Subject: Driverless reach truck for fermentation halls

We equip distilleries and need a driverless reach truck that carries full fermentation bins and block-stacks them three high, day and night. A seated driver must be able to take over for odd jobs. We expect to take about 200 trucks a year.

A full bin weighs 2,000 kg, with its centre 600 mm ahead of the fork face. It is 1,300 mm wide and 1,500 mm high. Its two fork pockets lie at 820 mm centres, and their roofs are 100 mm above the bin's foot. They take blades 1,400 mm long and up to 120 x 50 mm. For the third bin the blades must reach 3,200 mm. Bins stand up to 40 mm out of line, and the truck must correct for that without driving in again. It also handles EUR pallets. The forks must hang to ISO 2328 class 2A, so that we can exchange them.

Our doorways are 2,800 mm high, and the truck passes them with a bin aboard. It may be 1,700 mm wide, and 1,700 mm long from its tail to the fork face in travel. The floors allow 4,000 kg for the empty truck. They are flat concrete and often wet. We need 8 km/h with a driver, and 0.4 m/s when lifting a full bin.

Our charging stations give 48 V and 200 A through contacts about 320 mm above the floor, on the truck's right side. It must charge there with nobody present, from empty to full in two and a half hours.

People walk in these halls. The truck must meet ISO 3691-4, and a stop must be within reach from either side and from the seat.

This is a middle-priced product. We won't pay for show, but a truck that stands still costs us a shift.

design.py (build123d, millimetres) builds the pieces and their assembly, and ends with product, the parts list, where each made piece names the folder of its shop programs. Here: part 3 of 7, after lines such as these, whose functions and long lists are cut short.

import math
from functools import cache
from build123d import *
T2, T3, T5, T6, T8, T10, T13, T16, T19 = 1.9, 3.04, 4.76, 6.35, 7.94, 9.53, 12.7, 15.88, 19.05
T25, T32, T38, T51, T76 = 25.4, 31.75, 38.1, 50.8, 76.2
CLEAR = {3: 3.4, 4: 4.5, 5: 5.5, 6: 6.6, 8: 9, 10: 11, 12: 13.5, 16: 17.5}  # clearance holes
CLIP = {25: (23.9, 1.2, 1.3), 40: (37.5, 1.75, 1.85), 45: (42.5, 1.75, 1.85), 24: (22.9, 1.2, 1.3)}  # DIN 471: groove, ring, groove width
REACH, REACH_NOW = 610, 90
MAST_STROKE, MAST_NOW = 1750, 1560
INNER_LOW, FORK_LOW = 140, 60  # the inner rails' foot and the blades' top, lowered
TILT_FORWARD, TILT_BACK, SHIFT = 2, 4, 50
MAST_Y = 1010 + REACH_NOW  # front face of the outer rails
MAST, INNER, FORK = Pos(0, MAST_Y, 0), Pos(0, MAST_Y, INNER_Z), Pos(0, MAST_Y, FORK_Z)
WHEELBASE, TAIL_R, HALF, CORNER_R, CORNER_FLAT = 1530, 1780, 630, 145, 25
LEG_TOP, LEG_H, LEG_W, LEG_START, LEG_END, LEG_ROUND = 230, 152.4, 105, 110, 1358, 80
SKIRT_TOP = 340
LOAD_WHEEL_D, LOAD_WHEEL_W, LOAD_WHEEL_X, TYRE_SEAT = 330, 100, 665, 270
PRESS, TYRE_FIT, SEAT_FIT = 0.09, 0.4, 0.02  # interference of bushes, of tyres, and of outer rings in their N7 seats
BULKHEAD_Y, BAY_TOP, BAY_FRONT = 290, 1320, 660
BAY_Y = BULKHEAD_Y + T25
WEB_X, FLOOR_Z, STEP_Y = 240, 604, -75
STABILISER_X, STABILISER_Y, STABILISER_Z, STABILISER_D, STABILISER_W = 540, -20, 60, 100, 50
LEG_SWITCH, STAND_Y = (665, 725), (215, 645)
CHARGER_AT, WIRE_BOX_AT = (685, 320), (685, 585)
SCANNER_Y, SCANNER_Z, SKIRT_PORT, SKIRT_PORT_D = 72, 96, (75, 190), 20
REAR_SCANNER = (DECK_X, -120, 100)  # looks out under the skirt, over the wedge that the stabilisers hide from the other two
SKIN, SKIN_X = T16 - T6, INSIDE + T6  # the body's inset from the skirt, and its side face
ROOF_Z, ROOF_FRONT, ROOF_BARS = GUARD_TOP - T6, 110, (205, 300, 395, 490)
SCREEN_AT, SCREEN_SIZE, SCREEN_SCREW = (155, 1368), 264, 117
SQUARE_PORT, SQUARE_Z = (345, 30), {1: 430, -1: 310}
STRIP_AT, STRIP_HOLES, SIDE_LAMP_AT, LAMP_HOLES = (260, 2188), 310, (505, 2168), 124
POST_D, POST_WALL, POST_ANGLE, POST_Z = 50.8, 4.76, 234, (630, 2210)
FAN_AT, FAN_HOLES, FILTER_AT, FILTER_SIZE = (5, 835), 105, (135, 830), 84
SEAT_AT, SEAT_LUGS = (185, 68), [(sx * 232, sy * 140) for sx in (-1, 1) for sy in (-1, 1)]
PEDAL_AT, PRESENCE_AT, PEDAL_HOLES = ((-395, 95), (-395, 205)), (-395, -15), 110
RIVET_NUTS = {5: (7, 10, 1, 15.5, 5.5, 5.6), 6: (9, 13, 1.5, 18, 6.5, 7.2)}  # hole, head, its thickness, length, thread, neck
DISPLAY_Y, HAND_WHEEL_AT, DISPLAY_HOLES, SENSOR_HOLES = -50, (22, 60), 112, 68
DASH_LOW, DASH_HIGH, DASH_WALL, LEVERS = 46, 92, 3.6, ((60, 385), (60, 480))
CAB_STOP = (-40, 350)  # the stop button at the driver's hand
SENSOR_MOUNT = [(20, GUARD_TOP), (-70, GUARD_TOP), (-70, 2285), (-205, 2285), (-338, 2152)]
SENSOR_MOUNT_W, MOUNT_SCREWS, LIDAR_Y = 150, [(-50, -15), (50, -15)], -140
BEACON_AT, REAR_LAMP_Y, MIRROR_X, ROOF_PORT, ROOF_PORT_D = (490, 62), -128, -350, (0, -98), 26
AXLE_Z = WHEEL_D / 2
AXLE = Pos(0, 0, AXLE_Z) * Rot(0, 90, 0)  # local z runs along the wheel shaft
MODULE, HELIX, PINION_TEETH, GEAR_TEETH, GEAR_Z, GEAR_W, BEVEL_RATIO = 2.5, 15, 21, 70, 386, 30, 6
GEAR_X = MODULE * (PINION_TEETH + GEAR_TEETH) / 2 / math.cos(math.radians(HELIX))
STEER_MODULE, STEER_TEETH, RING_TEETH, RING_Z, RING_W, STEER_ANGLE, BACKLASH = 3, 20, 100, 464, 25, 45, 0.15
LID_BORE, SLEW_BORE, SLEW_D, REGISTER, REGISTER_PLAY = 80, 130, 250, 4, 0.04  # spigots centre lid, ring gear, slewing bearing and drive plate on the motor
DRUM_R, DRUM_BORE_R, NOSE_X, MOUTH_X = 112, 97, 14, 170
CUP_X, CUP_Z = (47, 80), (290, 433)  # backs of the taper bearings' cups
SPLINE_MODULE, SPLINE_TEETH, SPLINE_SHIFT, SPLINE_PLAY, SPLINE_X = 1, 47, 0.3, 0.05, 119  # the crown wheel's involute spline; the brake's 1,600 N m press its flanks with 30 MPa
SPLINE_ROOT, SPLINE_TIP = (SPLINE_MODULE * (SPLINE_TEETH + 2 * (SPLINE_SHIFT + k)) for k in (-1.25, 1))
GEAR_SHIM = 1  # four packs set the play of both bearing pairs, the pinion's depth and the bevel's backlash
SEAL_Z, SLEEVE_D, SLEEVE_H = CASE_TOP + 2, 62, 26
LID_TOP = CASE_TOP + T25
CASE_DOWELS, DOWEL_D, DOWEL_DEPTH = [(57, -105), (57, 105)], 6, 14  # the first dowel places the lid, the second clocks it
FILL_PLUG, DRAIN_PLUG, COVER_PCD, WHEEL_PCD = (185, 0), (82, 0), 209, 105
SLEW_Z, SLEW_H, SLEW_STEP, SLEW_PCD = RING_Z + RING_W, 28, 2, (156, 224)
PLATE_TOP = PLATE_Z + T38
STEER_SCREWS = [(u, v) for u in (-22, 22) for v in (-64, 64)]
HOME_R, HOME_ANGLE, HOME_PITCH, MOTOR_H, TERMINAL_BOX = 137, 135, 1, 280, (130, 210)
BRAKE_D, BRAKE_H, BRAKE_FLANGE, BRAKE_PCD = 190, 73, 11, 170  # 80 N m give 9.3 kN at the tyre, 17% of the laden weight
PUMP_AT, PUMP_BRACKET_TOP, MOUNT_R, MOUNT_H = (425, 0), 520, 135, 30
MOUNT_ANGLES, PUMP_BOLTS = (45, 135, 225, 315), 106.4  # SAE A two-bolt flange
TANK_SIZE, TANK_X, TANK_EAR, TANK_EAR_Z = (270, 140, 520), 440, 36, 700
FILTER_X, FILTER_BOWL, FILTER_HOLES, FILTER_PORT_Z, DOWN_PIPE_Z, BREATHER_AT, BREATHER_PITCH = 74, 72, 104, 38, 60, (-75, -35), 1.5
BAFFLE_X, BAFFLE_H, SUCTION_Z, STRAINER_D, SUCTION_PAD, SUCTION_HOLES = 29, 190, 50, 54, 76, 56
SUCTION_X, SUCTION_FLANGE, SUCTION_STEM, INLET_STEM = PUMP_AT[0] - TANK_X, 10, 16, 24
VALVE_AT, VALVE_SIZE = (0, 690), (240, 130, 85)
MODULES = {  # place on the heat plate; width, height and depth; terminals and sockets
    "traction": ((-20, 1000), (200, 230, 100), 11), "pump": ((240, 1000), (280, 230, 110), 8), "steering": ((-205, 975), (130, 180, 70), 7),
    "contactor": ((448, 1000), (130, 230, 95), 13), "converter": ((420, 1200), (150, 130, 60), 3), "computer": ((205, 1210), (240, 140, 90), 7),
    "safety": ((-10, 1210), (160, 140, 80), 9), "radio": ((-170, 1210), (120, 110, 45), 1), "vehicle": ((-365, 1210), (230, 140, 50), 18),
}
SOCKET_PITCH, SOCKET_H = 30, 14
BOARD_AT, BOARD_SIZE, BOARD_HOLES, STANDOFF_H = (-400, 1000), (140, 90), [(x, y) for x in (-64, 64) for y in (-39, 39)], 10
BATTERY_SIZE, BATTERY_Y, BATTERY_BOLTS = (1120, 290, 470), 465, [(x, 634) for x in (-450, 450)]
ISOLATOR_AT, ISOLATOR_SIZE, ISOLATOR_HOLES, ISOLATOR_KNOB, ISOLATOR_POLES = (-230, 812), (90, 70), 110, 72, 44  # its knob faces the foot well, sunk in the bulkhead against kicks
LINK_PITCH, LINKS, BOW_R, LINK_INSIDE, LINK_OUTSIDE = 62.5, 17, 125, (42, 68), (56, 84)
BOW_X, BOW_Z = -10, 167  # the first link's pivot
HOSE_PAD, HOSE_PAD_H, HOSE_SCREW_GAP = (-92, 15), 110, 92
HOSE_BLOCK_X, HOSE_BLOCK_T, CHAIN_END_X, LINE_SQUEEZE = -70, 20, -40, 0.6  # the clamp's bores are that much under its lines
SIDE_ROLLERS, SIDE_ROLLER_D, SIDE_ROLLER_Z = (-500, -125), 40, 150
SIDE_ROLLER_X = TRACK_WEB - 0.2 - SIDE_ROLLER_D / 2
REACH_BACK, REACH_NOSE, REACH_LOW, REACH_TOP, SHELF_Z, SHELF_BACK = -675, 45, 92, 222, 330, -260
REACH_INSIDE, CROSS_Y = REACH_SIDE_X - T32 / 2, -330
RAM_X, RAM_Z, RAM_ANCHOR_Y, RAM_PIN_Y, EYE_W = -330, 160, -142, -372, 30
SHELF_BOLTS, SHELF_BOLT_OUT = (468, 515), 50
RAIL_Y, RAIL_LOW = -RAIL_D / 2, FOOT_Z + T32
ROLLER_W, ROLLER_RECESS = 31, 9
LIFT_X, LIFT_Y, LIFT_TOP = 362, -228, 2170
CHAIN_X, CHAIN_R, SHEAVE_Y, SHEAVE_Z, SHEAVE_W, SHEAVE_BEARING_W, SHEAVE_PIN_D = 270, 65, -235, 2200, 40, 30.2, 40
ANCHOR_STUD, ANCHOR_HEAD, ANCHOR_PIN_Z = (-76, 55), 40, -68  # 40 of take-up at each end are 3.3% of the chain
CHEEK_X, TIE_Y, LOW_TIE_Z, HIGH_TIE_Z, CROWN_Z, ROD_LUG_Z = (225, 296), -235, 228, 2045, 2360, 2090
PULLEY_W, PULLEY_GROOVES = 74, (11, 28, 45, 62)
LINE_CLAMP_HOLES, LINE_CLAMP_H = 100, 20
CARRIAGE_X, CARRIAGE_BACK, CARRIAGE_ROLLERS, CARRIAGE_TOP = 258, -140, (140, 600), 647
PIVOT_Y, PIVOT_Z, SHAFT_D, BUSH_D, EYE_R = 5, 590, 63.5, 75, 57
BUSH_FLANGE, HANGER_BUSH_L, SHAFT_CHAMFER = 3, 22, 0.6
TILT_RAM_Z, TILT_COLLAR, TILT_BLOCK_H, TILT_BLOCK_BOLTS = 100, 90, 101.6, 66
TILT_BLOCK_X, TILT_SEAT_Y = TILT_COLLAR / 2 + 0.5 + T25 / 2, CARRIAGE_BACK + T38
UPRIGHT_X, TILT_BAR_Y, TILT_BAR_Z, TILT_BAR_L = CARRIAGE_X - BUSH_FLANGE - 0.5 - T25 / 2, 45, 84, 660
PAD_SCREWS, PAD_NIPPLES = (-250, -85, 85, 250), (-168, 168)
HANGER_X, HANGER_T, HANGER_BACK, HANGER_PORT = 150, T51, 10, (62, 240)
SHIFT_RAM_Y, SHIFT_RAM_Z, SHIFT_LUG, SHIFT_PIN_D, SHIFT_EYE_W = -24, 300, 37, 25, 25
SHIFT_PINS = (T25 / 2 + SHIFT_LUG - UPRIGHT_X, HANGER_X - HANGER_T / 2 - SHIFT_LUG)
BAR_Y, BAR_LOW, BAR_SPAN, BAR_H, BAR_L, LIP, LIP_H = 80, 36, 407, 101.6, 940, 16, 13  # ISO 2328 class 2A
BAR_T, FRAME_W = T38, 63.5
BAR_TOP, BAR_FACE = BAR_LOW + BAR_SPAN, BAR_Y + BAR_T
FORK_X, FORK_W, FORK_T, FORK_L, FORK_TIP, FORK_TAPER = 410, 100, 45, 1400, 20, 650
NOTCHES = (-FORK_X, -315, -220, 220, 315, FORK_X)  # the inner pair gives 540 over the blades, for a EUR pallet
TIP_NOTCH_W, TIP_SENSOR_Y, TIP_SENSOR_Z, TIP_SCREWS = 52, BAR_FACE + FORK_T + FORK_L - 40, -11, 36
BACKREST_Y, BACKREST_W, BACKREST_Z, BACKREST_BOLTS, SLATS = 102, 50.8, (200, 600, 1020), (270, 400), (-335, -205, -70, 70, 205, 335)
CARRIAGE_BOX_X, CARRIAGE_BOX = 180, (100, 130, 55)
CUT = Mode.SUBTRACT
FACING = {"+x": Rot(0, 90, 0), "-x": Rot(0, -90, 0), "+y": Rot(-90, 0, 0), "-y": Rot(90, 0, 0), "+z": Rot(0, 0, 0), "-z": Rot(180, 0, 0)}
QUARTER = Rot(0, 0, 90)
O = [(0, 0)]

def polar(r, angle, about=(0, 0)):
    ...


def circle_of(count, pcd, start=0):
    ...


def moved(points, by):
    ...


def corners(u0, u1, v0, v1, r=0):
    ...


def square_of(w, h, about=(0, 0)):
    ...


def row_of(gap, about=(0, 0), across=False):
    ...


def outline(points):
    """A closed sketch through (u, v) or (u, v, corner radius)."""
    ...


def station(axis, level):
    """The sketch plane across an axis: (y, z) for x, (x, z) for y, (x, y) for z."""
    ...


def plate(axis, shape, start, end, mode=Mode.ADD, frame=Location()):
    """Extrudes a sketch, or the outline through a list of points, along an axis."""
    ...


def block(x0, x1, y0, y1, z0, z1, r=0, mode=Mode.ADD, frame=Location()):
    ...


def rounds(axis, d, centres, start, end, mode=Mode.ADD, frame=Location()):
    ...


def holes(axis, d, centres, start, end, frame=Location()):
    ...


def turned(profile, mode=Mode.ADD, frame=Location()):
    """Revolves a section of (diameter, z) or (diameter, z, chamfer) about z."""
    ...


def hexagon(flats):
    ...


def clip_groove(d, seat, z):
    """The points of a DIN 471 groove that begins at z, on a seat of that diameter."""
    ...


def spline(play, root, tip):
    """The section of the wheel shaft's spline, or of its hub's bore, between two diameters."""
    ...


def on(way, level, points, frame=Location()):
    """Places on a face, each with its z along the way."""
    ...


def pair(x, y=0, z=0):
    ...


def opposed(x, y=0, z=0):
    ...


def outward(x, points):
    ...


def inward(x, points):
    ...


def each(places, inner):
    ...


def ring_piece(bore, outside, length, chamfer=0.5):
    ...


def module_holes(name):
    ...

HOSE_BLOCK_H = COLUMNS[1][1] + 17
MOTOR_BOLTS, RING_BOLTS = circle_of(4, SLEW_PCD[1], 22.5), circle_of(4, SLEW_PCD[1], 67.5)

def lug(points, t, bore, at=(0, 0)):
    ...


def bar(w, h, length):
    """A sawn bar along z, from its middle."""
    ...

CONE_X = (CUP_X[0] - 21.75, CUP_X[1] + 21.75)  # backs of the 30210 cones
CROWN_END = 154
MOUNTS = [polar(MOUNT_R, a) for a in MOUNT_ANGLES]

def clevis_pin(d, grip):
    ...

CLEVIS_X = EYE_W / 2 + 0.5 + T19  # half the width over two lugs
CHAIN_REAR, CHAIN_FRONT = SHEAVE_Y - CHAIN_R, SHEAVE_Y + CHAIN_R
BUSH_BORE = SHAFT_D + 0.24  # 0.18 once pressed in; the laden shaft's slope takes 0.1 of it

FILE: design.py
@cache
def make_chain_lug():
    with BuildPart() as seat:
        plate("z", [(-24, CARRIAGE_BACK - CHAIN_FRONT), (-24, -28, 12), (18, -28, 12), (18, CARRIAGE_BACK - CHAIN_FRONT)], -T25 / 2, T25 / 2)
        holes("z", CLEAR[16], [(0, 0)], -T25, T25)
    return seat.part


@cache
def make_pivot_bush():  # its flange takes the tilt frame's side thrust; a groove leads the grease to two holes
    seat, middle = BUSH_D + PRESS, T25 / 2
    with BuildPart() as bush:
        turned([(BUSH_BORE, -BUSH_FLANGE, 1), (88, -BUSH_FLANGE, 0.5), (88, 0), (seat, 0), (seat, middle - 3), (BUSH_D - 2, middle - 3), (BUSH_D - 2, middle + 3), (seat, middle + 3), (seat, 25, 0.5), (BUSH_BORE, 25, 1)])
        holes("x", 4, [(0, middle)], -BUSH_D, BUSH_D)
    return bush.part


@cache
def make_pivot_shaft():
    end = CARRIAGE_X + T25 - 0.5
    with BuildPart() as shaft:
        turned([(0, -end), (SHAFT_D, -end, SHAFT_CHAMFER), (SHAFT_D, end, SHAFT_CHAMFER), (0, end)])
    return shaft.part


@cache
def make_tilt_upright():
    back, nose, top = PIVOT_Y - 60, PIVOT_Y + 48, PIVOT_Z + 48
    with BuildPart() as upright:
        plate("x", [(back, 40, 10), (TILT_BAR_Y, 40), (TILT_BAR_Y, PIVOT_Z - 80), (nose, PIVOT_Z - 40), (nose, top, 12), (back, top, 12)], -T25 / 2, T25 / 2)
        holes("x", SHAFT_D + 0.05, [(PIVOT_Y, PIVOT_Z)], -T25, T25)
        holes("z", 8, [(0, PIVOT_Y)], PIVOT_Z, top)
    return upright.part


PAD_Y = BAR_Y - T6 - 0.1


@cache
def make_tilt_bar():
    with BuildPart() as beam:
        block(-TILT_BAR_L / 2, TILT_BAR_L / 2, 0, 28.575, -BAR_H / 2, BAR_H / 2)
        holes("y", 6, [(x, 0) for x in PAD_SCREWS + PAD_NIPPLES], 0, 28.575)
    return beam.part


@cache
def make_slide_pad():
    with BuildPart() as pad:
        block(-300, 300, -35, 35, 0, T6, 4)
        for x in PAD_NIPPLES:  # grease pockets
            block(-62, 62, -4, 4, 0, T6, 3.5, CUT, Pos(x, 0, 0) * Rot(0, 0, 20))
        with Locations(*[(x, 0, T6) for x in PAD_SCREWS]):
            CounterSinkHole(CLEAR[6] / 2, 7, counter_sink_angle=90)
    return pad.part


@cache
def make_tilt_lug():
    with BuildPart() as piece:
        plate("x", [(-25, -34, 18), (TILT_BAR_Y - PIVOT_Y, -34), (TILT_BAR_Y - PIVOT_Y, 34), (-25, 34, 18)], -T19 / 2, T19 / 2)
        holes("x", 25, [(0, 0)], -T19, T19)
    return piece.part


@cache
def make_shift_lug():
    with BuildPart() as piece:
        plate("z", [(-SHIFT_LUG, -26), (22, -22, 14), (22, 22, 14), (-SHIFT_LUG, 26)], -T13 / 2, T13 / 2)
        holes("z", SHIFT_PIN_D, [(0, 0)], -T13, T13)
    return piece.part


@cache
def make_hanger_lug():
    with BuildPart() as piece:
        plate("z", [(SHIFT_LUG, -22), (SHIFT_LUG, 124), (-22, 22, 14), (-22, -22, 14)], -T13 / 2, T13 / 2)
        holes("z", SHIFT_PIN_D, [(0, 0)], -T13, T13)
    return piece.part


SHIFT_GRIP = SHIFT_EYE_W + 1 + 2 * T13 + 0.4


@cache
def make_shift_pin():
    return clevis_pin(SHIFT_PIN_D, SHIFT_GRIP)


@cache
def make_hanger():  # welded up the back of the upper bar; the rated load bends its neck with 80 MPa at most
    sill, under, lip, hook, top = BAR_LOW + BAR_H, BAR_TOP - BAR_H, BAR_TOP - LIP_H, TILT_BAR_Y - 0.6, PIVOT_Z + EYE_R
    with BuildPart() as hanger:
        add(lug([(BAR_FACE - 2, sill), (hook, sill, 2), (hook, sill - 20), (HANGER_BACK, sill - 20), (HANGER_BACK, 470, 40), (PIVOT_Y - EYE_R, 545, 40), (PIVOT_Y - EYE_R, top, 45), (PIVOT_Y + EYE_R, top, 40),
                 (BAR_Y - 4, 520, 60), (BAR_Y - 4, lip + 10), (BAR_Y, lip - 4), (BAR_Y, under), (BAR_FACE - 2, under)], HANGER_T, BUSH_D, (PIVOT_Y, PIVOT_Z)))
        holes("x", 11, [HANGER_PORT, (40, 500)], -HANGER_T, HANGER_T)  # for the milling fixture; the fork's cable takes the lower one
        holes("x", 10, [(BAR_Y, under)], -HANGER_T, HANGER_T)  # clears the bar's edge
        holes("z", 6, [(0, PIVOT_Y)], PIVOT_Z, top)  # grease way
    return hanger.part


@cache
def make_hanger_bush():  # two to an eye, with the grease between them
    return ring_piece(BUSH_BORE, BUSH_D + PRESS, HANGER_BUSH_L, 1)


@cache
def make_fork_bar():  # ISO 2328 class 2; z = 0 is the lip's edge
    with BuildPart() as beam:
        plate("x", [(0, -BAR_H), (BAR_T, -BAR_H), (BAR_T, 0), (BAR_T - LIP, 0), (BAR_T - LIP, -LIP_H), (0, -LIP_H)], -BAR_L / 2, BAR_L / 2)
        for x in NOTCHES:
            block(x - 8, x + 8, 0, BAR_T, -LIP_H, 0, mode=CUT)
        for side in (-1, 1):
            holes("x", 12, [(BACKREST_Y - BAR_Y - 6, BACKREST_BOLTS[1] - BAR_TOP)], side * (BAR_L / 2 - 24), side * BAR_L / 2)
        holes("z", 5, row_of(128, (0, BAR_T / 2)), -BAR_H, 14 - BAR_H)
    return beam.part


@cache
def make_frame_upright():
    with BuildPart() as upright:
        block(-FRAME_W / 2, FRAME_W / 2, 0, BAR_T, BAR_LOW + BAR_H, BAR_TOP - BAR_H)
        for side in (-1, 1):
            holes("x", 12, [(BACKREST_Y - BAR_Y - 6, BACKREST_BOLTS[0])], side * (FRAME_W / 2 - 24), side * FRAME_W / 2)
    return upright.part


LATCH_Y, HOOK_TOP = BAR_FACE - LIP / 2, BAR_TOP + 35


@cache
def make_fork():  # ISO 2328 class 2A, forged and proof-tested by its supplier; its welded hooks are drawn as one with it
    back, face, finger, play = BAR_FACE, BAR_FACE + FORK_T, BAR_Y + 1.5, BAR_FACE - LIP - 1
    with BuildPart() as fork:
        plate("x", [(face + FORK_L, 0, 5), (face, 0, 25), (face, HOOK_TOP, 10), (finger, HOOK_TOP, 8), (finger, BAR_TOP - LIP_H + 1), (play, BAR_TOP - LIP_H + 1), (play, BAR_TOP), (back, BAR_TOP),
                    (back, BAR_LOW - 1.5), (play, BAR_LOW - 1.5), (play, BAR_LOW + LIP_H - 2), (finger, BAR_LOW + LIP_H - 2), (finger, 14, 6), (back, 14), (back, -FORK_T, 50),
                    (face + FORK_L - FORK_TAPER, -FORK_T), (face + FORK_L, -FORK_TIP, 5)], -FORK_W / 2, FORK_W / 2)
        holes("z", 12, [(0, LATCH_Y)], BAR_TOP, HOOK_TOP)
        block(-TIP_NOTCH_W / 2, TIP_NOTCH_W / 2, TIP_SENSOR_Y, face + FORK_L + 5, -FORK_T, 0, 2, CUT)  # the sensor lies between two prongs
        holes("y", 4, row_of(TIP_SCREWS, (0, TIP_SENSOR_Z)), TIP_SENSOR_Y - 10, TIP_SENSOR_Y)
        holes("y", 6, [(0, TIP_SENSOR_Z)], back, TIP_SENSOR_Y)  # cable way
    return fork.part


@cache
def make_backrest_side():
    with BuildPart() as side:
        plate("x", corners(-BACKREST_W / 2, BACKREST_W / 2, BACKREST_Z[0], BACKREST_Z[2], 6), -T13 / 2, T13 / 2)
        holes("x", CLEAR[12], [(-6, z) for z in BACKREST_BOLTS], -T13, T13)
    return side.part


@cache
def make_backrest_rail():
    return bar(38.1, T13, BAR_L)


@cache
def make_backrest_slat():
    return bar(T6, 38.1, BACKREST_Z[2] - BACKREST_Z[1] - 2 * T13)


# ======== Bought parts, to their catalogue sizes ========
HEADS = {  # diameter or flats, and height
    "ISO4762": {3: (5.5, 3), 4: (7, 4), 5: (8.5, 5), 6: (10, 6), 8: (13, 8), 10: (16, 10), 12: (18, 12), 16: (24, 16)},
    "ISO4017": {8: (13, 5.3), 10: (16, 6.4), 12: (18, 7.5), 16: (24, 10)},
    "ISO7380": {4: (7.6, 2.2), 5: (9.5, 2.75), 6: (10.5, 3.3), 8: (14, 4.4)},
}
NUTS = {6: (10, 5.2), 12: (18, 10.8), 16: (24, 14.8), 18: (27, 9)}


@cache
def make_screw(standard, d, length):
    across, high = HEADS.get(standard, {}).get(d, (0, 0))
    with BuildPart() as screw:
        turned([(0, 0), (d, 0), (d, -length, 0.6), (0, -length)])
        if standard == "ISO4017":
            plate("z", hexagon(across), 0, high)
        elif standard == "ISO10642":
            turned([(0, 0), (2.24 * d, 0), (d, -0.62 * d), (0, -0.62 * d)])
        elif high:
            turned([(0, 0), (across, 0), (across, high, 0.1 * d if standard == "ISO4762" else 0.7 * high), (0, high)])
        if standard != "ISO4017":
            plate("z", hexagon(0.55 * d), high - 0.4 * d, high, CUT)
    return screw.part


@cache
def make_nut(d):
    with BuildPart() as nut:
        plate("z", hexagon(NUTS[d][0]), 0, NUTS[d][1])
        holes("z", d, O, 0, NUTS[d][1])
    return nut.part


@cache
def make_round_nut(d, outside, high):
    with BuildPart() as nut:
        turned([(d, 0), (outside, 0), (outside, high, high / 5), (d, high)])
        for k in range(4):
            block(outside / 2 - outside / 25, outside, -outside / 20, outside / 20, 0, high, mode=CUT, frame=Rot(0, 0, 90 * k))
    return nut.part


@cache
def make_circlip(d):
    groove, t, _ = CLIP[d]
    with BuildPart() as clip:
        turned([(groove, 0), (groove + 3 + d / 7, 0), (groove + 3 + d / 7, t), (groove, t)])
        block(0, d, -1.5, 1.5, 0, t, mode=CUT)
    return clip.part


@cache
def make_ring(bore, outside, width):
    """A bearing's ring, a seal or a sleeve."""
    return ring_piece(bore, outside, width, 0.4)


TAPERS = {  # bore, outside, widths T, B and C, corner, roller, rollers, raceway and roller angles, apex, apex to roller
    30210: (50, 90, 21.75, 20, 17, 1.5, 9.4, 20, 15.996, 14.12, -127.99, 143.474),
    32008: (40, 68, 19, 19, 14.5, 1, 6.6, 22, 13.856, 12.358, -114.304, 126.157),
    32006: (30, 55, 17, 17, 13, 1, 5.9, 19, 15.996, 14.064, -76.837, 87.448),
}


@cache
def make_cup(number):
    _, outside, _, _, width, corner, _, _, angle, _, apex, _ = TAPERS[number]
    slope = math.tan(math.radians(angle))
    with BuildPart() as cup:
        Cylinder(outside / 2, width, align=(Align.CENTER, Align.CENTER, Align.MIN))
        fillet(cup.edges().filter_by(GeomType.CIRCLE).sort_by(Axis.Z)[0], corner)
        Cone(0.04 - apex * slope, 0.04 + (width - apex) * slope, width, align=(Align.CENTER, Align.CENTER, Align.MIN), mode=CUT)
    return cup.part

@cache
def make_cone(number):
    bore, outside, total, width, _, corner, roller, count, angle, lean, apex, reach = TAPERS[number]
    half, long = math.radians(angle - lean), 0.68 * width
    low, high = total - 0.87 * width, total - 0.19 * width
    r_low, r_high = ((z - apex) * math.tan(math.radians(lean) - half) + 0.05 for z in (low, high))
    cage, flare = (bore + outside) / 4 + 0.2 * roller, 0.41 * width * math.tan(math.radians(lean))
    with BuildPart() as cone:
        with Locations((0, 0, (low + high) / 2)):
            Cone(cage - flare, cage + flare, 0.82 * width)
            Cone(cage - flare - 0.12 * roller, cage + flare - 0.12 * roller, 0.82 * width, mode=CUT)
        with Locations(*[Rot(0, 0, 360 * k / count) * Pos(0, 0, apex) * Rot(0, lean, 0) * Pos(0, 0, reach) for k in range(count)]):
            Cone((reach - long / 2) * math.tan(half), (reach + long / 2) * math.tan(half), long)
        with BuildSketch(Plane.XZ):
            Polygon((bore / 2, total - width), (r_low + 0.12 * roller, total - width), (r_low + 0.12 * roller, low), (r_low, low), (r_high, high),
                    (r_high + 0.35 * roller, high), (r_high + 0.35 * roller, total), (bore / 2, total), align=None)
        revolve(axis=Axis.Z)
        fillet(cone.edges().filter_by(GeomType.CIRCLE).group_by(Axis.Z)[-1].sort_by(SortBy.RADIUS)[0], corner)
    return cone.part


@cache
def make_tyre(d, width):  # its steel band is drawn as stretched on the hub
    bore = TYRE_SEAT + TYRE_FIT - PRESS
    with BuildPart() as tyre:
        turned([(bore, 0), (d, 0, 5), (d, width, 5), (bore, width)])
    return tyre.part


@cache
def make_roller(d, width=ROLLER_W):  # the larger corner clears the track's root
    with BuildPart() as roller:
        turned([(45, 0), (d, 0, 1), (d, width, 3), (66, width), (66, width - ROLLER_RECESS), (45, width - ROLLER_RECESS)])
    return roller.part


@cache
def make_side_roller():  # KRE 40; its eccentric collar sets the gap to the web, and is drawn concentric
    with BuildPart() as roller:
        turned([(0, -36), (18, -36, 1), (18, -16), (21.98, -16, 0.5), (21.98, 0), (32, 0), (32, 1), (SIDE_ROLLER_D, 1, 1), (SIDE_ROLLER_D, 21, 1), (0, 21)])
        plate("z", hexagon(8), 15, 21, CUT)
    return roller.part


@cache
def make_nipple():  # DIN 71412 A M6
    with BuildPart() as nipple:
        turned([(0, -5.5), (6, -5.5, 0.5), (6, 0), (5, 3), (4.5, 6), (6.5, 7), (6.5, 8), (4, 9.5), (0, 9.5)])
        plate("z", hexagon(7), 0, 3)
    return nipple.part


@cache
def make_gear_shim(bore, outside):
    return ring_piece(bore + 0.1, outside - 0.2, GEAR_SHIM, 0.1)


@cache
def make_buffer(d, high, stud, tapped=0):
    with BuildPart() as buffer:
        turned([(0, -stud), (8, -stud), (8, 0), (d, 0), (d, high, 2), (0, high)])
        if tapped:
            holes("z", 8, O, high - tapped, high)
    return buffer.part


RAMS = {  # tube, bore, rod; start of the tube, base, piston, stroke, gland; closed length; pin and eye
    "reach": (60, 50, 30, 41, 15, 30, REACH, 40, MAST_Y - REACH_NOW + RAM_PIN_Y - RAM_ANCHOR_Y, 25, EYE_W),
    "lift": (65, 50, 40, 0, LIFT_TOP - RAIL_LOW - MAST_STROKE - 120, 60, MAST_STROKE, 60, INNER_LOW + ROD_LUG_Z - RAIL_LOW, 0, 0),
    "shift": (60, 50, 25, 26, 12, 25, 2 * SHIFT, 28, SHIFT_PINS[1] - SHIFT_PINS[0] - SHIFT, SHIFT_PIN_D, SHIFT_EYE_W),
}
TILT_OUT, TILT_IN = ((PIVOT_Z - TILT_RAM_Z) * math.tan(math.radians(a)) for a in (TILT_BACK, TILT_FORWARD))
TILT_RAM_Y = CARRIAGE_BACK - 50
RAMS["tilt"] = (80, 63, 35, 0, 15, 30, TILT_OUT + TILT_IN, 35, PIVOT_Y - TILT_RAM_Y - TILT_IN, 25, EYE_W)
TILT_TRUNNION = TILT_SEAT_Y + T51 / 2 - TILT_RAM_Y


def eye(z, pin, width, neck):
    rounds("x", 1.8 * pin, [(0, z)], -width / 2, width / 2)
    block(-width / 2, width / 2, -0.6 * pin, 0.6 * pin, min(z, neck), max(z, neck))
    holes("x", pin, [(0, z)], -width, width)


@cache
def make_barrel(name):
    tube, bore, rod, start, base, piston, stroke, gland, _, pin, width = RAMS[name]
    floor, end = start + base, start + base + piston + stroke + gland
    with BuildPart() as barrel:
        turned([(0, start), (tube, start, 2), (tube, end, 2), (rod + 0.1, end), (rod + 0.1, end - gland), (bore, end - gland), (bore, floor), (0, floor)])
        if start:
            eye(0, pin, width, start)
        if name == "lift":
            holes("z", 12, O, 0, 24)
        if name == "tilt":
            block(-TILT_COLLAR / 2, TILT_COLLAR / 2, -TILT_COLLAR / 2, TILT_COLLAR / 2, TILT_TRUNNION - 16, TILT_TRUNNION + 16, 10)
            rounds("x", 29.92, [(0, TILT_TRUNNION)], -70, 70)
            holes("z", bore, O, floor, end - gland)
            holes("z", rod + 0.1, O, floor, end)
    return barrel.part


@cache
def make_ram(name):
    _, bore, rod, start, base, piston, _, _, closed, pin, width = RAMS[name]
    floor, end = start + base, closed - 1.15 * pin
    with BuildPart() as ram:
        turned([(0, floor), (bore - 0.1, floor), (bore - 0.1, floor + piston), (rod, floor + piston), (rod, end, 1), (0, end)])
        if pin:
            eye(closed, pin, width, end)
        else:
            holes("z", 16, O, closed - 32, closed)
    return ram.part


@cache
def make_chain_anchor():
    with BuildPart() as anchor:
        rounds("z", 16, O, *ANCHOR_STUD)
        block(-16, 16, -9, 9, ANCHOR_STUD[1], ANCHOR_STUD[1] + ANCHOR_HEAD, 3)
        holes("y", 4, [(0, ANCHOR_PIN_Z)], -9, 9)
    return anchor.part


@cache
def make_split_pin():  # ISO 1234 4 x 25; drawn before its legs are bent
    with BuildPart() as pin:
        rounds("z", 3.6, O, -29, 1)
        block(0, 2, -2, 2, -29, -25, mode=CUT)
        rounds("y", 7.1, [(0, 4.4)], -1.8, 1.8)
        holes("y", 3.5, [(0, 4.4)], -1.8, 1.8)
    return pin.part


@cache
def make_slewing_ring(outer):
    with BuildPart() as ring:
        if outer:
            turned([(190.1, SLEW_STEP), (SLEW_D, SLEW_STEP, 1), (SLEW_D, SLEW_STEP + SLEW_H, 1), (190.1, SLEW_STEP + SLEW_H)])
            holes("z", 10, circle_of(8, SLEW_PCD[1], 22.5), 0, SLEW_STEP + SLEW_H)
        else:
            turned([(SLEW_BORE, 0, 1), (190, 0), (190, SLEW_H), (SLEW_BORE, SLEW_H, 1)])
            holes("z", CLEAR[10], circle_of(8, SLEW_PCD[0], 22.5), 0, SLEW_H)
            holes("z", 17.5, circle_of(8, SLEW_PCD[0], 22.5), SLEW_H - 11, SLEW_H)
    return ring.part


def shaft_end(low, length):
    """A motor's 24 mm shaft end with its key and circlip groove; the pinion sits from low up."""
    turned([(0, low - 4), (24, low - 4, 0.5), *clip_groove(24, 24, low - CLIP[24][2]), (24, low + length), (0, low + length)])
    block(8, 15, -4, 4, low + 3, low + length - 2)


@cache
def make_traction_motor():
    with BuildPart() as motor:
        turned([(42.2, -8), (99.95, -8, 1), (99.95, 0), (250, 0), (250, 15, 2), (190, 15), (190, MOTOR_H - 60), (106, MOTOR_H - 60), (106, 30), (42.2, 30)])
        holes("z", CLEAR[10], MOTOR_BOLTS, 0, 15)
        holes("z", 17.5, RING_BOLTS, 0, 15)
        block(-34, 34, 90, 128, *TERMINAL_BOX, 6)
    return motor.part


@cache
def make_end_shield(d, bore):
    with BuildPart() as shield:
        turned([(bore, 0), (d, 0), (d, 60, 3), (bore, 60)])
        with Locations((0, 0, 30)), PolarLocations(d / 2, 24):
            Box(16, 12, 36, mode=CUT)
        if bore:
            holes("z", 8, circle_of(3, BRAKE_PCD), 42, 60)
    return shield.part


@cache
def make_traction_rotor():
    low, seat = GEAR_Z - PLATE_TOP, GEAR_Z + GEAR_W + SLEEVE_H - PLATE_TOP
    with BuildPart() as rotor:
        shaft_end(low, GEAR_W)
        turned([(0, low + GEAR_W), (35.015, low + GEAR_W, 0.5), (35.015, seat), (42, seat), (42, 50), (105, 50), (105, MOTOR_H - 70), (42, MOTOR_H - 70), (42, MOTOR_H + BRAKE_FLANGE), (30, MOTOR_H + BRAKE_FLANGE), (30, MOTOR_H + 50, 1), (0, MOTOR_H + 50)])
        block(10, 18, -4, 4, MOTOR_H + BRAKE_FLANGE + 4, MOTOR_H + BRAKE_FLANGE + 30)
    return rotor.part


@cache
def make_brake():
    with BuildPart() as brake:
        turned([(150, 0), (BRAKE_D, 0), (BRAKE_D, BRAKE_H, 3), (52, BRAKE_H), (52, 14), (150, 14)])
        holes("z", CLEAR[8], circle_of(3, BRAKE_PCD), 0, BRAKE_H)
    return brake.part


@cache
def make_brake_flange():  # the disc's steel counter face
    with BuildPart() as flange:
        turned([(70, 0), (BRAKE_D, 0, 1), (BRAKE_D, BRAKE_FLANGE), (70, BRAKE_FLANGE)])
        holes("z", CLEAR[8], circle_of(3, BRAKE_PCD), 0, BRAKE_FLANGE)
    return flange.part


@cache
def make_brake_disc():
    with BuildPart() as disc:
        turned([(30, 0.3), (149, 0.3), (149, 13.7), (50, 13.7), (50, 32), (30, 32)])
        block(0, 18.3, -4, 4, 0, 32, mode=CUT)
    return disc.part


@cache
def make_steering_motor():
    with BuildPart() as motor:
        turned([(30.2, -10), (69.95, -10, 1), (69.95, 0), (94, 0), (94, 95), (108, 95), (108, 265, 3), (80, 265), (80, 295, 4), (0, 295), (0, 40), (30.2, 40)])
        block(-36, 36, -76, 76, 0, 12, 10)
        holes("z", 30.2, O, 0, 12)
        holes("z", CLEAR[8], STEER_SCREWS, 0, 12)
    return motor.part


@cache
def make_steering_shaft():
    low = RING_Z - PLATE_TOP
    with BuildPart() as shaft:
        shaft_end(low, RING_W)
        rounds("z", 30, O, low + RING_W, 39.9)
    return shaft.part


BEVEL_R = (62, 93)  # the teeth lie between these radii of the crown wheel; they are not drawn


@cache
def make_bevel_pinion():
    head = [(2 * r / BEVEL_RATIO + 4, AXLE_Z + r) for r in BEVEL_R]
    with BuildPart() as pinion:
        turned([(0, head[0][1]), *head, (36, head[1][1] + 6), (36, CUP_Z[0]), (40.015, CUP_Z[0], 0.5), (40.015, CUP_Z[0] + 19 + GEAR_SHIM), (50, CUP_Z[0] + 19 + GEAR_SHIM), (50, GEAR_Z), (35, GEAR_Z), (35, GEAR_Z + GEAR_W - 0.5), (30.015, GEAR_Z + GEAR_W - 0.5), (30.015, CUP_Z[1] - 1, 0.5), (0, CUP_Z[1] - 1)])
        block(12, 20.5, -5, 5, GEAR_Z + 2, GEAR_Z + GEAR_W - 3)
    return pinion.part


@cache
def make_crown_wheel():
    face, bore = [(2 * r, GEAR_X + r / BEVEL_RATIO + 2.5) for r in BEVEL_R], SPLINE_ROOT + 0.5
    with BuildPart() as crown:
        turned([(50, CONE_X[1] + GEAR_SHIM, 0.5), (68, CONE_X[1] + GEAR_SHIM), (76, 140), (face[0][0], 140), *face, (face[1][0], CROWN_END, 3), (bore, CROWN_END), (bore, SPLINE_X - 3), (50, SPLINE_X - 3)])
        plate("z", spline(0, SPLINE_ROOT, SPLINE_TIP + 0.6), SPLINE_X - 3, CROWN_END, CUT)
    return crown.part


@cache
def make_pump_motor():
    with BuildPart() as motor:
        rounds("z", 230, O, 0, 300)
        for angle in MOUNT_ANGLES:
            block(90, MOUNT_R + 18, -20, 20, 0, 12, 12, frame=Rot(0, 0, angle))
        holes("z", CLEAR[8], MOUNTS, 0, 12)
        block(-225, -100, -35, 35, 235, 295, 6)  # terminal box
        holes("z", 82.55, O, 0, 8)
        holes("z", 10, row_of(PUMP_BOLTS), 0, 22)
    return motor.part


@cache
def make_gear_pump():
    inlet = SKIRT_TOP + SUCTION_Z - PUMP_BRACKET_TOP - MOUNT_H
    with BuildPart() as pump:
        rounds("z", 82.5, O, 0, 6)
        block(-66, 66, -46, 46, -14, 0, 30)
        block(-42, 42, -52, 52, -125, -14, 14)
        rounds("y", 40, [(0, -75)], -64, 0)
        rounds("z", 46, O, inlet, -125)  # rear inlet with its elbow
        with Locations((0, 0, inlet)):
            Sphere(22.9)
        rounds("y", 42, [(0, inlet)], 0, INLET_STEM)
        holes("z", CLEAR[10], row_of(PUMP_BOLTS), -14, 0)
    return pump.part


@cache
def make_return_filter():  # its flange has its own O-ring
    foot = DOWN_PIPE_Z - TANK_SIZE[2]
    with BuildPart() as unit:
        turned([(28, foot), (34, foot), (34, -160), (FILTER_BOWL, -160, 8), (FILTER_BOWL, 0), (84, 0), (84, 61, 4), (0, 61), (0, -150), (28, -150)])
        block(-14, 14, -FILTER_HOLES / 2 - 9, FILTER_HOLES / 2 + 9, 0, 8, 8)
        holes("z", CLEAR[6], row_of(FILTER_HOLES, across=True), 0, 8)
        rounds("x", 36, [(0, FILTER_PORT_Z)], -50, 0)
    return unit.part


@cache
def make_breather():
    with BuildPart() as cap:
        turned([(0, -12), (22, -12, 1), (22, 0), (30, 0), (30, 14), (46, 14), (46, 45, 3), (0, 45)])
    return cap.part


@cache
def make_suction_fitting():  # a strainer on a flange with its own O-ring
    half, neck = SUCTION_PAD / 2, -T3 - T19
    with BuildPart() as fitting:
        turned([(0, neck - 100), (STRAINER_D, neck - 100, 2), (STRAINER_D, 0), (42, 0), (42, SUCTION_FLANGE + SUCTION_STEM), (32, SUCTION_FLANGE + SUCTION_STEM), (32, neck - 95), (0, neck - 95)])
        block(-half, half, -half, half, 0, SUCTION_FLANGE, 8)
        holes("z", 32, O, 0, SUCTION_FLANGE)
        holes("z", CLEAR[6], square_of(SUCTION_HOLES, SUCTION_HOLES), 0, SUCTION_FLANGE)
    return fitting.part


@cache
def make_grommet(d, wall):
    with BuildPart() as grommet:
        turned([(d - 6, -wall - 3), (d, -wall - 3), (d + 2, -wall), (d, -wall), (d, 0), (d + 4, 0), (d + 4, 2), (d - 6, 2)])
    return grommet.part


@cache
def make_square_grommet():
    half = SQUARE_PORT[1] / 2
    with BuildPart() as grommet:
        for more, low, high in ((1, -T6 - 2, -T6), (0, -T6, 0), (2, 0, 2)):
            block(-half - more, half + more, -half - more, half + more, low, high, 3 + more)
        holes("z", 2 * half - 6, O, -T6 - 2, 2)
    return grommet.part


@cache
def make_rivet_nut(d):  # drawn before it is set
    hole, head, high, length, threaded, neck = RIVET_NUTS[d]
    foot = high - length
    with BuildPart() as nut:
        turned([(d, foot), (hole - 0.1, foot, 0.3), (hole - 0.1, 0), (head, 0), (head, high), (neck, high), (neck, foot + threaded), (d, foot + threaded)])
    return nut.part


@cache
def make_dowel():
    with BuildPart() as dowel:
        turned([(0, 0), (DOWEL_D, 0, 0.5), (DOWEL_D, 20, 0.5), (0, 20)])
    return dowel.part


@cache
def make_line_clamp(d):  # its two halves are drawn as one
    middle = (PULLEY_GROOVES[0] + PULLEY_GROOVES[-1]) / 2
    with BuildPart() as clamp:
        block(-LINE_CLAMP_HOLES / 2 - 8, LINE_CLAMP_HOLES / 2 + 8, -15, 15, 0, LINE_CLAMP_H, 3)
        holes("z", d, [(at - middle, 0) for at in PULLEY_GROOVES], 0, LINE_CLAMP_H)
        holes("z", CLEAR[6], row_of(LINE_CLAMP_HOLES), 0, LINE_CLAMP_H)
    return clamp.part


@cache
def make_chain_end():  # its crossbar snaps open like those of the links
    (gap, span), (high, wide), half = LINK_INSIDE, LINK_OUTSIDE, HOSE_PAD_H / 2
    with BuildPart() as end:
        block(-15, 15, -half, half, 0, high, 4)
        block(15, BOW_X - CHAIN_END_X, -wide / 2, wide / 2, 0, high)
        rounds("y", high, [(BOW_X - CHAIN_END_X, high / 2)], -wide / 2, wide / 2)
        block(-15, 15, -span / 2, span / 2, (high - gap) / 2, (high + gap) / 2, mode=CUT)
        block(15, LINK_PITCH, -span / 2, span / 2, 0, high, mode=CUT)
        holes("z", CLEAR[6], row_of(HOSE_SCREW_GAP, across=True), 0, high)
    return end.part


@cache
def make_isolator():
    half, deep = ISOLATOR_SIZE[0] / 2, ISOLATOR_SIZE[1]
    with BuildPart() as switch:
        ears(ISOLATOR_HOLES, 6, 60)
        block(-half, half, -half, half, 0, deep - SOCKET_H, 8)
        rounds("z", 30, row_of(ISOLATOR_POLES, across=True), deep - SOCKET_H, deep)
        rounds("z", ISOLATOR_KNOB, O, -3, 0)
        block(-7, 7, -32, 32, -T25, -3, 5)  # grip
    return switch.part


@cache
def make_valve_block():
    w, h, d = VALVE_SIZE
    with BuildPart() as valve:
        block(-w / 2, w / 2, -h / 2, h / 2, 0, 6, 4)
        block(18 - w / 2, w / 2 - 18, -h / 2, h / 2 - 45, 6, d)
        rounds("y", 36, [(x, 45) for x in (-75, -25, 25, 75)], h / 2 - 45, h / 2)  # coils: lift, reach, tilt, shift
        holes("z", CLEAR[6], square_of(w - 16, h - 16), 0, 6)
    return valve.part


def socket_at(name, k):
    """The place of a module's terminal or socket, from its middle; they fill rows from the bottom."""
    w, h, _ = MODULES[name][1]
    across = (w - 36) // SOCKET_PITCH
    return (k % across - (across - 1) / 2) * SOCKET_PITCH, 32 - h / 2 + k // across * SOCKET_PITCH


@cache
def make_module(name):
    at, (w, h, d), sockets = MODULES[name]
    with BuildPart() as module:
        block(-w / 2, w / 2, -h / 2, h / 2, 0, 6, 4)
        block(16 - w / 2, w / 2 - 16, 4 - h / 2, h / 2 - 4, 6, d - SOCKET_H, 8)
        rounds("z", 20, [(x, -z) for x, z in (socket_at(name, k) for k in range(sockets))], d - SOCKET_H, d)
        holes("z", CLEAR[6], [(x - at[0], at[1] - z) for x, z in module_holes(name)], 0, 6)
    return module.part


@cache
def make_standoff():
    with BuildPart() as standoff:
        plate("z", hexagon(5.5), 0, STANDOFF_H)
        rounds("z", 3, O, -6, 0)
        holes("z", 3, O, STANDOFF_H - 7, STANDOFF_H)
    return standoff.part


@cache
def make_battery():
    w, d, h = BATTERY_SIZE
    with BuildPart() as battery:
        block(-w / 2, w / 2, -d / 2, d / 2, 0, h, 12)
        for x, y in moved(BATTERY_BOLTS, (0, -BATTERY_Y)):
            block(x - 40, x + 40, 0, y + 18, 0, 10, 6)
            holes("z", CLEAR[12], [(x, y)], 0, 10)
        block(380, 500, 20, 90, h, h + 30, 6)  # socket
    return battery.part


def ears(gap, screw, width):
    block(-gap / 2 - screw - 1, gap / 2 + screw + 1, -width / 2, width / 2, 0, 4, 3)
    holes("z", CLEAR[screw], row_of(gap), 0, 4)


@cache
def make_unit(gap, screw, width, high, round_=4):
    """A housed sensor or lamp with two screw ears."""
    half = gap / 2 - screw - 1
    with BuildPart() as unit:
        ears(gap, screw, width)
        block(-half, half, -width / 2, width / 2, 4, high, round_)
        chamfer(unit.edges().group_by(Axis.Z)[-1], min(round_ / 2, 3))
    return unit.part


@cache
def make_drum_unit(gap, screw, d, high):
    with BuildPart() as unit:
        ears(gap, screw, 0.7 * d)
        turned([(0, 0), (d, 0), (d, high, d / 8), (0, high)])
    return unit.part


@cache
def make_wire_encoder():
    with BuildPart() as encoder:
        ears(96, 6, 60)
        block(-40, 40, -24, 24, 4, 84, 6)
        rounds("y", 68, [(0, 48)], -36, 30)
    return encoder.part


@cache
def make_lidar_head():
    with BuildPart() as head:
        rounds("z", 86, O, 0, 42)
    return head.part


@cache
def make_lidar_dome():
    with BuildPart() as dome:
        rounds("z", 68, O, 0, 40)
        fillet(dome.edges().sort_by(Axis.Z)[-1], 30)
    return dome.part


@cache
def make_rear_lamp():
    with BuildPart() as lamp:
        ears(LAMP_HOLES, 5, 24)
        block(-20, 20, -6, 6, 4, 105)
        block(-55, 55, -24, 24, 105, 155, 10)
    return lamp.part


FACE_T, TERMINAL_T, POLE_GAP = 20, 10, 46
STRIP_SCREWS, FACE_SCREWS = square_of(120, POLE_GAP), row_of(160)  # the face screws stay 9 mm from the copper


def terminal_form(mode=Mode.ADD, frame=Location()):
    block(-72, 72, -12, 12, -TERMINAL_T, 0, 3, mode, frame)
    block(-72, 72, -15, 15, -TERMINAL_T, 3 - TERMINAL_T, 3, mode, frame)


@cache
def make_charging_face():  # insulates the two terminals from each other and from the housing
    with BuildPart() as face:
        block(-88, 88, -46, 46, 0, FACE_T, 5)
        for at in on("+z", FACE_T, row_of(POLE_GAP, across=True)):
            terminal_form(CUT, at)
        with Locations(*[(x, y, FACE_T) for x, y in FACE_SCREWS]):
            CounterSinkHole(CLEAR[4] / 2, 4.48, counter_sink_angle=90)
    return face.part


@cache
def make_charging_terminal():  # the face is moulded round its foot
    with BuildPart() as terminal:
        terminal_form()
        holes("z", 4, [(x, 0) for x, y in STRIP_SCREWS if y > 0], -TERMINAL_T, 0)
    return terminal.part


@cache
def make_charging_block():
    with BuildPart() as contact_block:
        add(make_unit(196, 6, 100, 108))
        rounds("x", 10, square_of(70, 56, (0, 58)), -94, 94)  # screw heads of its end plates
        holes("y", 4, moved(FACE_SCREWS, (0, 56)), -50, -36)
    return contact_block.part


@cache
def make_charging_strip():
    with BuildPart() as strip:
        block(-72, 72, -12, 12, 0, 3, 3)
        with Locations(*[(x, 0, 3) for x, y in STRIP_SCREWS if y > 0]):
            CounterSinkHole(CLEAR[4] / 2, 4.48, counter_sink_angle=90)
    return strip.part


@cache
def make_screen():
    half = SCREEN_SIZE / 2
    with BuildPart() as screen:
        block(-half, half, -half, half, 0, 14, 16)
        block(-100, 100, -100, 100, -45, 0, 8)
        block(-82, 82, -112, 112, 12, 14, mode=CUT)
        holes("z", CLEAR[5], square_of(2 * SCREEN_SCREW, 2 * SCREEN_SCREW), 0, 14)
    return screen.part


@cache
def make_pane(w, h):
    with BuildPart() as pane:
        block(-w / 2, w / 2, -h / 2, h / 2, 0, 2)
    return pane.part


@cache
def make_panel_device(collar, high, knob=0, knob_high=0):
    """A switch for a 22 mm panel hole."""
    with BuildPart() as device:
        turned([(0, -32), (22, -32), (22, 0), (collar, 0), (collar, high, 2), (0, high)])
        if knob:
            turned([(0, high), (12, high), (12, high + knob_high * 0.35), (knob, high + knob_high * 0.6), (knob, high + knob_high, 5), (0, high + knob_high)])
    return device.part


@cache
def make_mushroom():
    with BuildPart() as cap:
        turned([(0, 0), (22, 0), (22, 10), (40, 12), (40, 26, 6), (0, 26)])
    return cap.part


@cache
def make_fan():
    with BuildPart() as fan:
        block(-60, 60, -60, 60, -38, 0, 6)
        holes("z", 115, O, -38, 0)
        rounds("z", 44, O, -38, -4)
        for k in range(7):
            block(15, 59, -9, 9, -20, -18, frame=Rot(0, 0, 360 * k / 7))
        for low in (-38, -6):  # a finger guard on each face
            for d in (62, 80, 98):
                turned([(d - 2, low), (d + 2, low), (d + 2, low + 2), (d - 2, low + 2)])
            block(-59, 59, -2, 2, low, low + 2)
            block(-2, 2, -59, 59, low, low + 2)
        holes("z", 4, square_of(FAN_HOLES, FAN_HOLES), -14, 0)
    return fan.part


@cache
def make_vent_filter():
    with BuildPart() as vent:
        block(-FILTER_SIZE / 2, FILTER_SIZE / 2, -FILTER_SIZE / 2, FILTER_SIZE / 2, 0, 7, 5)
        block(-30, 30, -30, 30, 5, 7, 3, CUT)
        block(-31.9, 31.9, -31.9, 31.9, -12, 0, 4)
        block(-10, 10, -32.5, 32.5, -7, -T3 - 0.15)  # barbs
        block(-30, 30, -30, 30, -12, 0, 3, CUT)
    return vent.part


@cache
def make_pedal(rise):
    with BuildPart() as pedal:
        ears(PEDAL_HOLES, 5, 80)
        plate("y", [(46, 4), (46, 22, 5), (-44, rise, 5), (-46, rise - 18), (-20, 24), (-46, 4)], -38, 38)
    return pedal.part


@cache
def make_seat():
    back = [(125, 115, 270, 185), (260, 92, 285, 198), (500, 100, 296, 192), (615, 145, 306, 160), (695, 200, 314, 118), (745, 240, 312, 76)]
    with BuildPart() as seat:
        block(-265, 190, -205, 205, 85, 180, 45)
        fillet(seat.edges().group_by(Axis.Z)[-1], 30)
        for k in range(5):  # the suspension's bellows
            block(-205 + 8 * (k % 2), 215 - 8 * (k % 2), -170 + 8 * (k % 2), 170 - 8 * (k % 2), 17 * k, 17 * k + 17, 25)
        loft([Plane.XY.offset(z) * outline(corners(x0, x1, -y, y, 0.45 * (x1 - x0))) for z, x0, x1, y in back])
        for side in (-1, 1):
            plate("y", [(20, 105, 12), (175, 105, 20), (175, 262, 40), (95, 240, 35)], *sorted((side * 170, side * 218)))  # hinge covers
            block(-245, 245, side * SEAT_LUGS[1][1] - 16, side * SEAT_LUGS[1][1] + 16, 0, 5, 4)
        rounds("y", 76, [(132, 222)], -228, -218)  # recliner knob
        plate("y", [(40, 150), (58, 162), (-12, 250), (2, 262), (-38, 305, 6), (-76, 275, 6), (-42, 228), (-28, 238)], -232, -210)  # belt buckle
        holes("z", CLEAR[8], SEAT_LUGS, 0, 5)
    return seat.part


@cache
def make_display():
    with BuildPart() as display:
        block(-63, 63, -50, 50, 0, 4, 8)
        block(-45, 45, -47, 47, 0, 12, 5)
        rounds("z", 22, O, -22, 0)
        holes("z", CLEAR[5], row_of(DISPLAY_HOLES), 0, 4)
    return display.part


@cache
def make_wheel_sensor():
    with BuildPart() as sensor:
        block(-41, 41, -22, 22, 0, 4, 10)
        turned([(0, -32), (40, -32), (40, 16), (12.1, 16), (12.1, -10), (0, -10)])
        holes("z", 12.1, O, -10, 4)
        holes("z", CLEAR[5], row_of(SENSOR_HOLES), 0, 4)
    return sensor.part


@cache
def make_hand_wheel():
    with BuildPart() as wheel:
        revolve(Plane.XZ * outline(corners(39, 57, 20, 38, 7)), Axis.Z)
        turned([(0, -10), (12, -10), (12, 16.5), (36, 16.5), (36, 36, 4), (0, 36)])
        for k in range(3):
            block(0, 48, -7, 7, 27, 31, frame=Rot(0, 0, 120 * k + 30))
        turned([(0, 34), (5, 34), (5, 38), (12, 40), (12, 43), (26, 48), (26, 62, 6), (0, 62)], frame=Pos(*polar(48, 30)))
    return wheel.part


MIRROR_FACE = Pos(0, -112, 20) * Rot(0, 35, 0)


@cache
def make_mirror():
    with BuildPart() as glass:
        ears(40, 6, 24)
        block(-8, 8, -80, 0, 4, 16)
        block(-100, 100, -52, 52, -14, 10, 25, frame=MIRROR_FACE)
    return glass.part


@cache
def make_u_bolt():
    r = (POST_D + 6) / 2
    with BuildPart() as bolt:
        with BuildLine():
            Line((-r, -POST_D / 2 - 10), (-r, 0))
            CenterArc((0, 0), r, 180, -180)
            Line((r, 0), (r, -POST_D / 2 - 10))
        with BuildSketch(station("y", -POST_D / 2 - 10)):
            with Locations((-r, 0)):
                Circle(3)
        sweep()
    return bolt.part


@cache
def make_pendant():
    with BuildPart() as pendant:
        block(-58, 58, -45, 45, 0, 205, 14)
        chamfer(pendant.edges().group_by(Axis.Z)[-1], 8)
        rounds("x", 18, square_of(40, 50, (0, 120)), 58, 62)
    return pendant.part


@cache
def make_latch_pin():
    with BuildPart() as pin:
        turned([(0, -45), (10, -45, 1), (10, -25), (12, -25), (12, 0), (18, 0), (18, 10), (8, 10), (8, 16), (25, 16), (25, 28, 4), (0, 28)])
    return pin.part


@cache
def make_home_switch():
    with BuildPart() as switch:
        rounds("z", 12, O, RING_Z + RING_W + 8 - PLATE_TOP, 18)
        plate("z", hexagon(17), 0, 4)
    return switch.part


# ======== Frames and places that several copies share ========
LOAD_WHEELS = outward(LOAD_WHEEL_X, [(WHEELBASE, LOAD_WHEEL_D / 2)])
STABILISERS = outward(STABILISER_X, [(STABILISER_Y, STABILISER_Z)])
LUG_OUT = STABILISER_W / 2 + 1 + T13
REACH_RAM = Pos(RAM_X, RAM_ANCHOR_Y, RAM_Z) * FACING["+y"]
TILT_RAM = Pos(0, TILT_RAM_Y, TILT_RAM_Z) * FACING["+y"]
SHIFT_RAM = Pos(SHIFT_PINS[0], SHIFT_RAM_Y, SHIFT_RAM_Z) * FACING["+x"]
CYLINDER_PINS = [at * Pos(-CLEVIS_X, 0, 0) * FACING["+x"] for at in (Pos(RAM_X, RAM_ANCHOR_Y, RAM_Z), MAST * Pos(RAM_X, RAM_PIN_Y, RAM_Z), FORK * Pos(0, PIVOT_Y, TILT_RAM_Z))]
GEAR_SHAFT = Pos(GEAR_X, 0, 0) * Rot(0, 0, 180 / GEAR_TEETH)
PUMP_SEAT = Pos(*PUMP_AT, PUMP_BRACKET_TOP + MOUNT_H)
TANK_SEAT = Pos(TANK_X, BULKHEAD_Y - TANK_SIZE[1] / 2, SKIRT_TOP)
FILTER_HEAD, BREATHER_SEAT = on("+z", TANK_SIZE[2], [(FILTER_X, 0), BREATHER_AT], TANK_SEAT)
PLUG_SEATS = [AXLE * Pos(*DRAIN_PLUG, MOUTH_X + T13), Pos(*FILL_PLUG, LID_TOP)]
MODULE_Y = BAY_Y + T13
STAND_TOP = LEG_TOP + T32
LIDAR_SEAT = Pos(0, LIDAR_Y, SENSOR_MOUNT[2][1] + T6)
CHARGER_FACE = Pos(CHARGER_AT[0] + 50, CHARGER_AT[1], STAND_TOP + 56) * FACING["+x"] * QUARTER
MIRROR_SEAT = Pos(MIRROR_X, ROOF_BARS[-1] - T10 / 2, ROOF_Z - 40) * FACING["-y"]
SHEAVES = inward(CHEEK_X[1] + T19, [(SHEAVE_Y, SHEAVE_Z)])
SHEAVE_MID = CHEEK_X[1] + T19 - CHAIN_X
TIP_SENSORS = on("+y", TIP_SENSOR_Y, row_of(2 * FORK_X, (0, TIP_SENSOR_Z)))
SIDE_ROLLER_SEATS = [at for y in SIDE_ROLLERS for at in opposed(SIDE_ROLLER_X, y, SIDE_ROLLER_Z)]

HOSE_PAD_Y = (BAY_Y + T25, MAST_Y + CROSS_Y - T25)  # the faces of the two pads
HOSE_BLOCKS = [Pos(HOSE_BLOCK_X, HOSE_PAD_Y[0], 0), Pos(HOSE_BLOCK_X, HOSE_PAD_Y[1], 0) * Rot(0, 0, 180)]
CHAIN_ENDS = on("+y", HOSE_PAD_Y[0], [(CHAIN_END_X, BOW_Z)]) + on("-y", HOSE_PAD_Y[1], [(CHAIN_END_X, BOW_Z)])
HOSE_BLOCK_SEATS, WASHER_T = each(HOSE_BLOCKS, on("+y", HOSE_BLOCK_H, row_of(HOSE_SCREW_GAP, (0, BOW_Z), True))), 1.6
ISOLATOR_SEAT = Pos(ISOLATOR_AT[0], BAY_Y, ISOLATOR_AT[1]) * FACING["+y"]
SHELF_BOLT_AT = [(side * x, SHELF_Z + T25 / 2) for side in (1, -1) for x in SHELF_BOLTS]
SHEAVE_SPACERS = (T19 + 0.1 + GEAR_SHIM, SHEAVE_MID + SHEAVE_BEARING_W / 2)
BRAKE_SEAT = Pos(0, 0, PLATE_TOP + MOTOR_H + BRAKE_FLANGE)
CAB_STOP_SEAT = Pos(*CAB_STOP, BAY_TOP + DASH_LOW)
NIPPLES = pair(CARRIAGE_X + T25 / 2, PIVOT_Y, CARRIAGE_TOP) + pair(HANGER_X, PIVOT_Y, PIVOT_Z + EYE_R) + on("-y", TILT_BAR_Y, [(x, TILT_BAR_Z) for x in PAD_NIPPLES])
SCANNER_BRACKETS = [*opposed(HALF, SCANNER_Y, SCANNER_Z), Pos(*REAR_SCANNER)]
SCANNERS = each(SCANNER_BRACKETS, [Pos(34, 0, 0) * FACING["-z"] * QUARTER])
LEG_SWITCHES = each(pair(*LEG_SWITCH, LEG_TOP), [QUARTER])
STRIPS, SIDE_LAMPS = (each(outward(SKIN_X, [at]), [QUARTER]) for at in (STRIP_AT, SIDE_LAMP_AT))
CARRIAGE_BOXES = each(on("-y", CARRIAGE_BACK, row_of(2 * CARRIAGE_BOX_X, (0, TILT_RAM_Z))), [QUARTER])
PEDALS = on("+z", FLOOR_Z + T6, [*PEDAL_AT, PRESENCE_AT])
REAR_LAMP = Pos(0, REAR_LAMP_Y, ROOF_Z) * FACING["-z"]
CARRIER_CAMERA = Pos(0, BAR_Y + BAR_T / 2, BAR_LOW + BAR_H)


def up(*levels):
    return [Pos(0, 0, z) for z in levels]


def eared(places, gap):
    """The two screws of each unit."""
    return each(places, on("+z", 4, row_of(gap)))
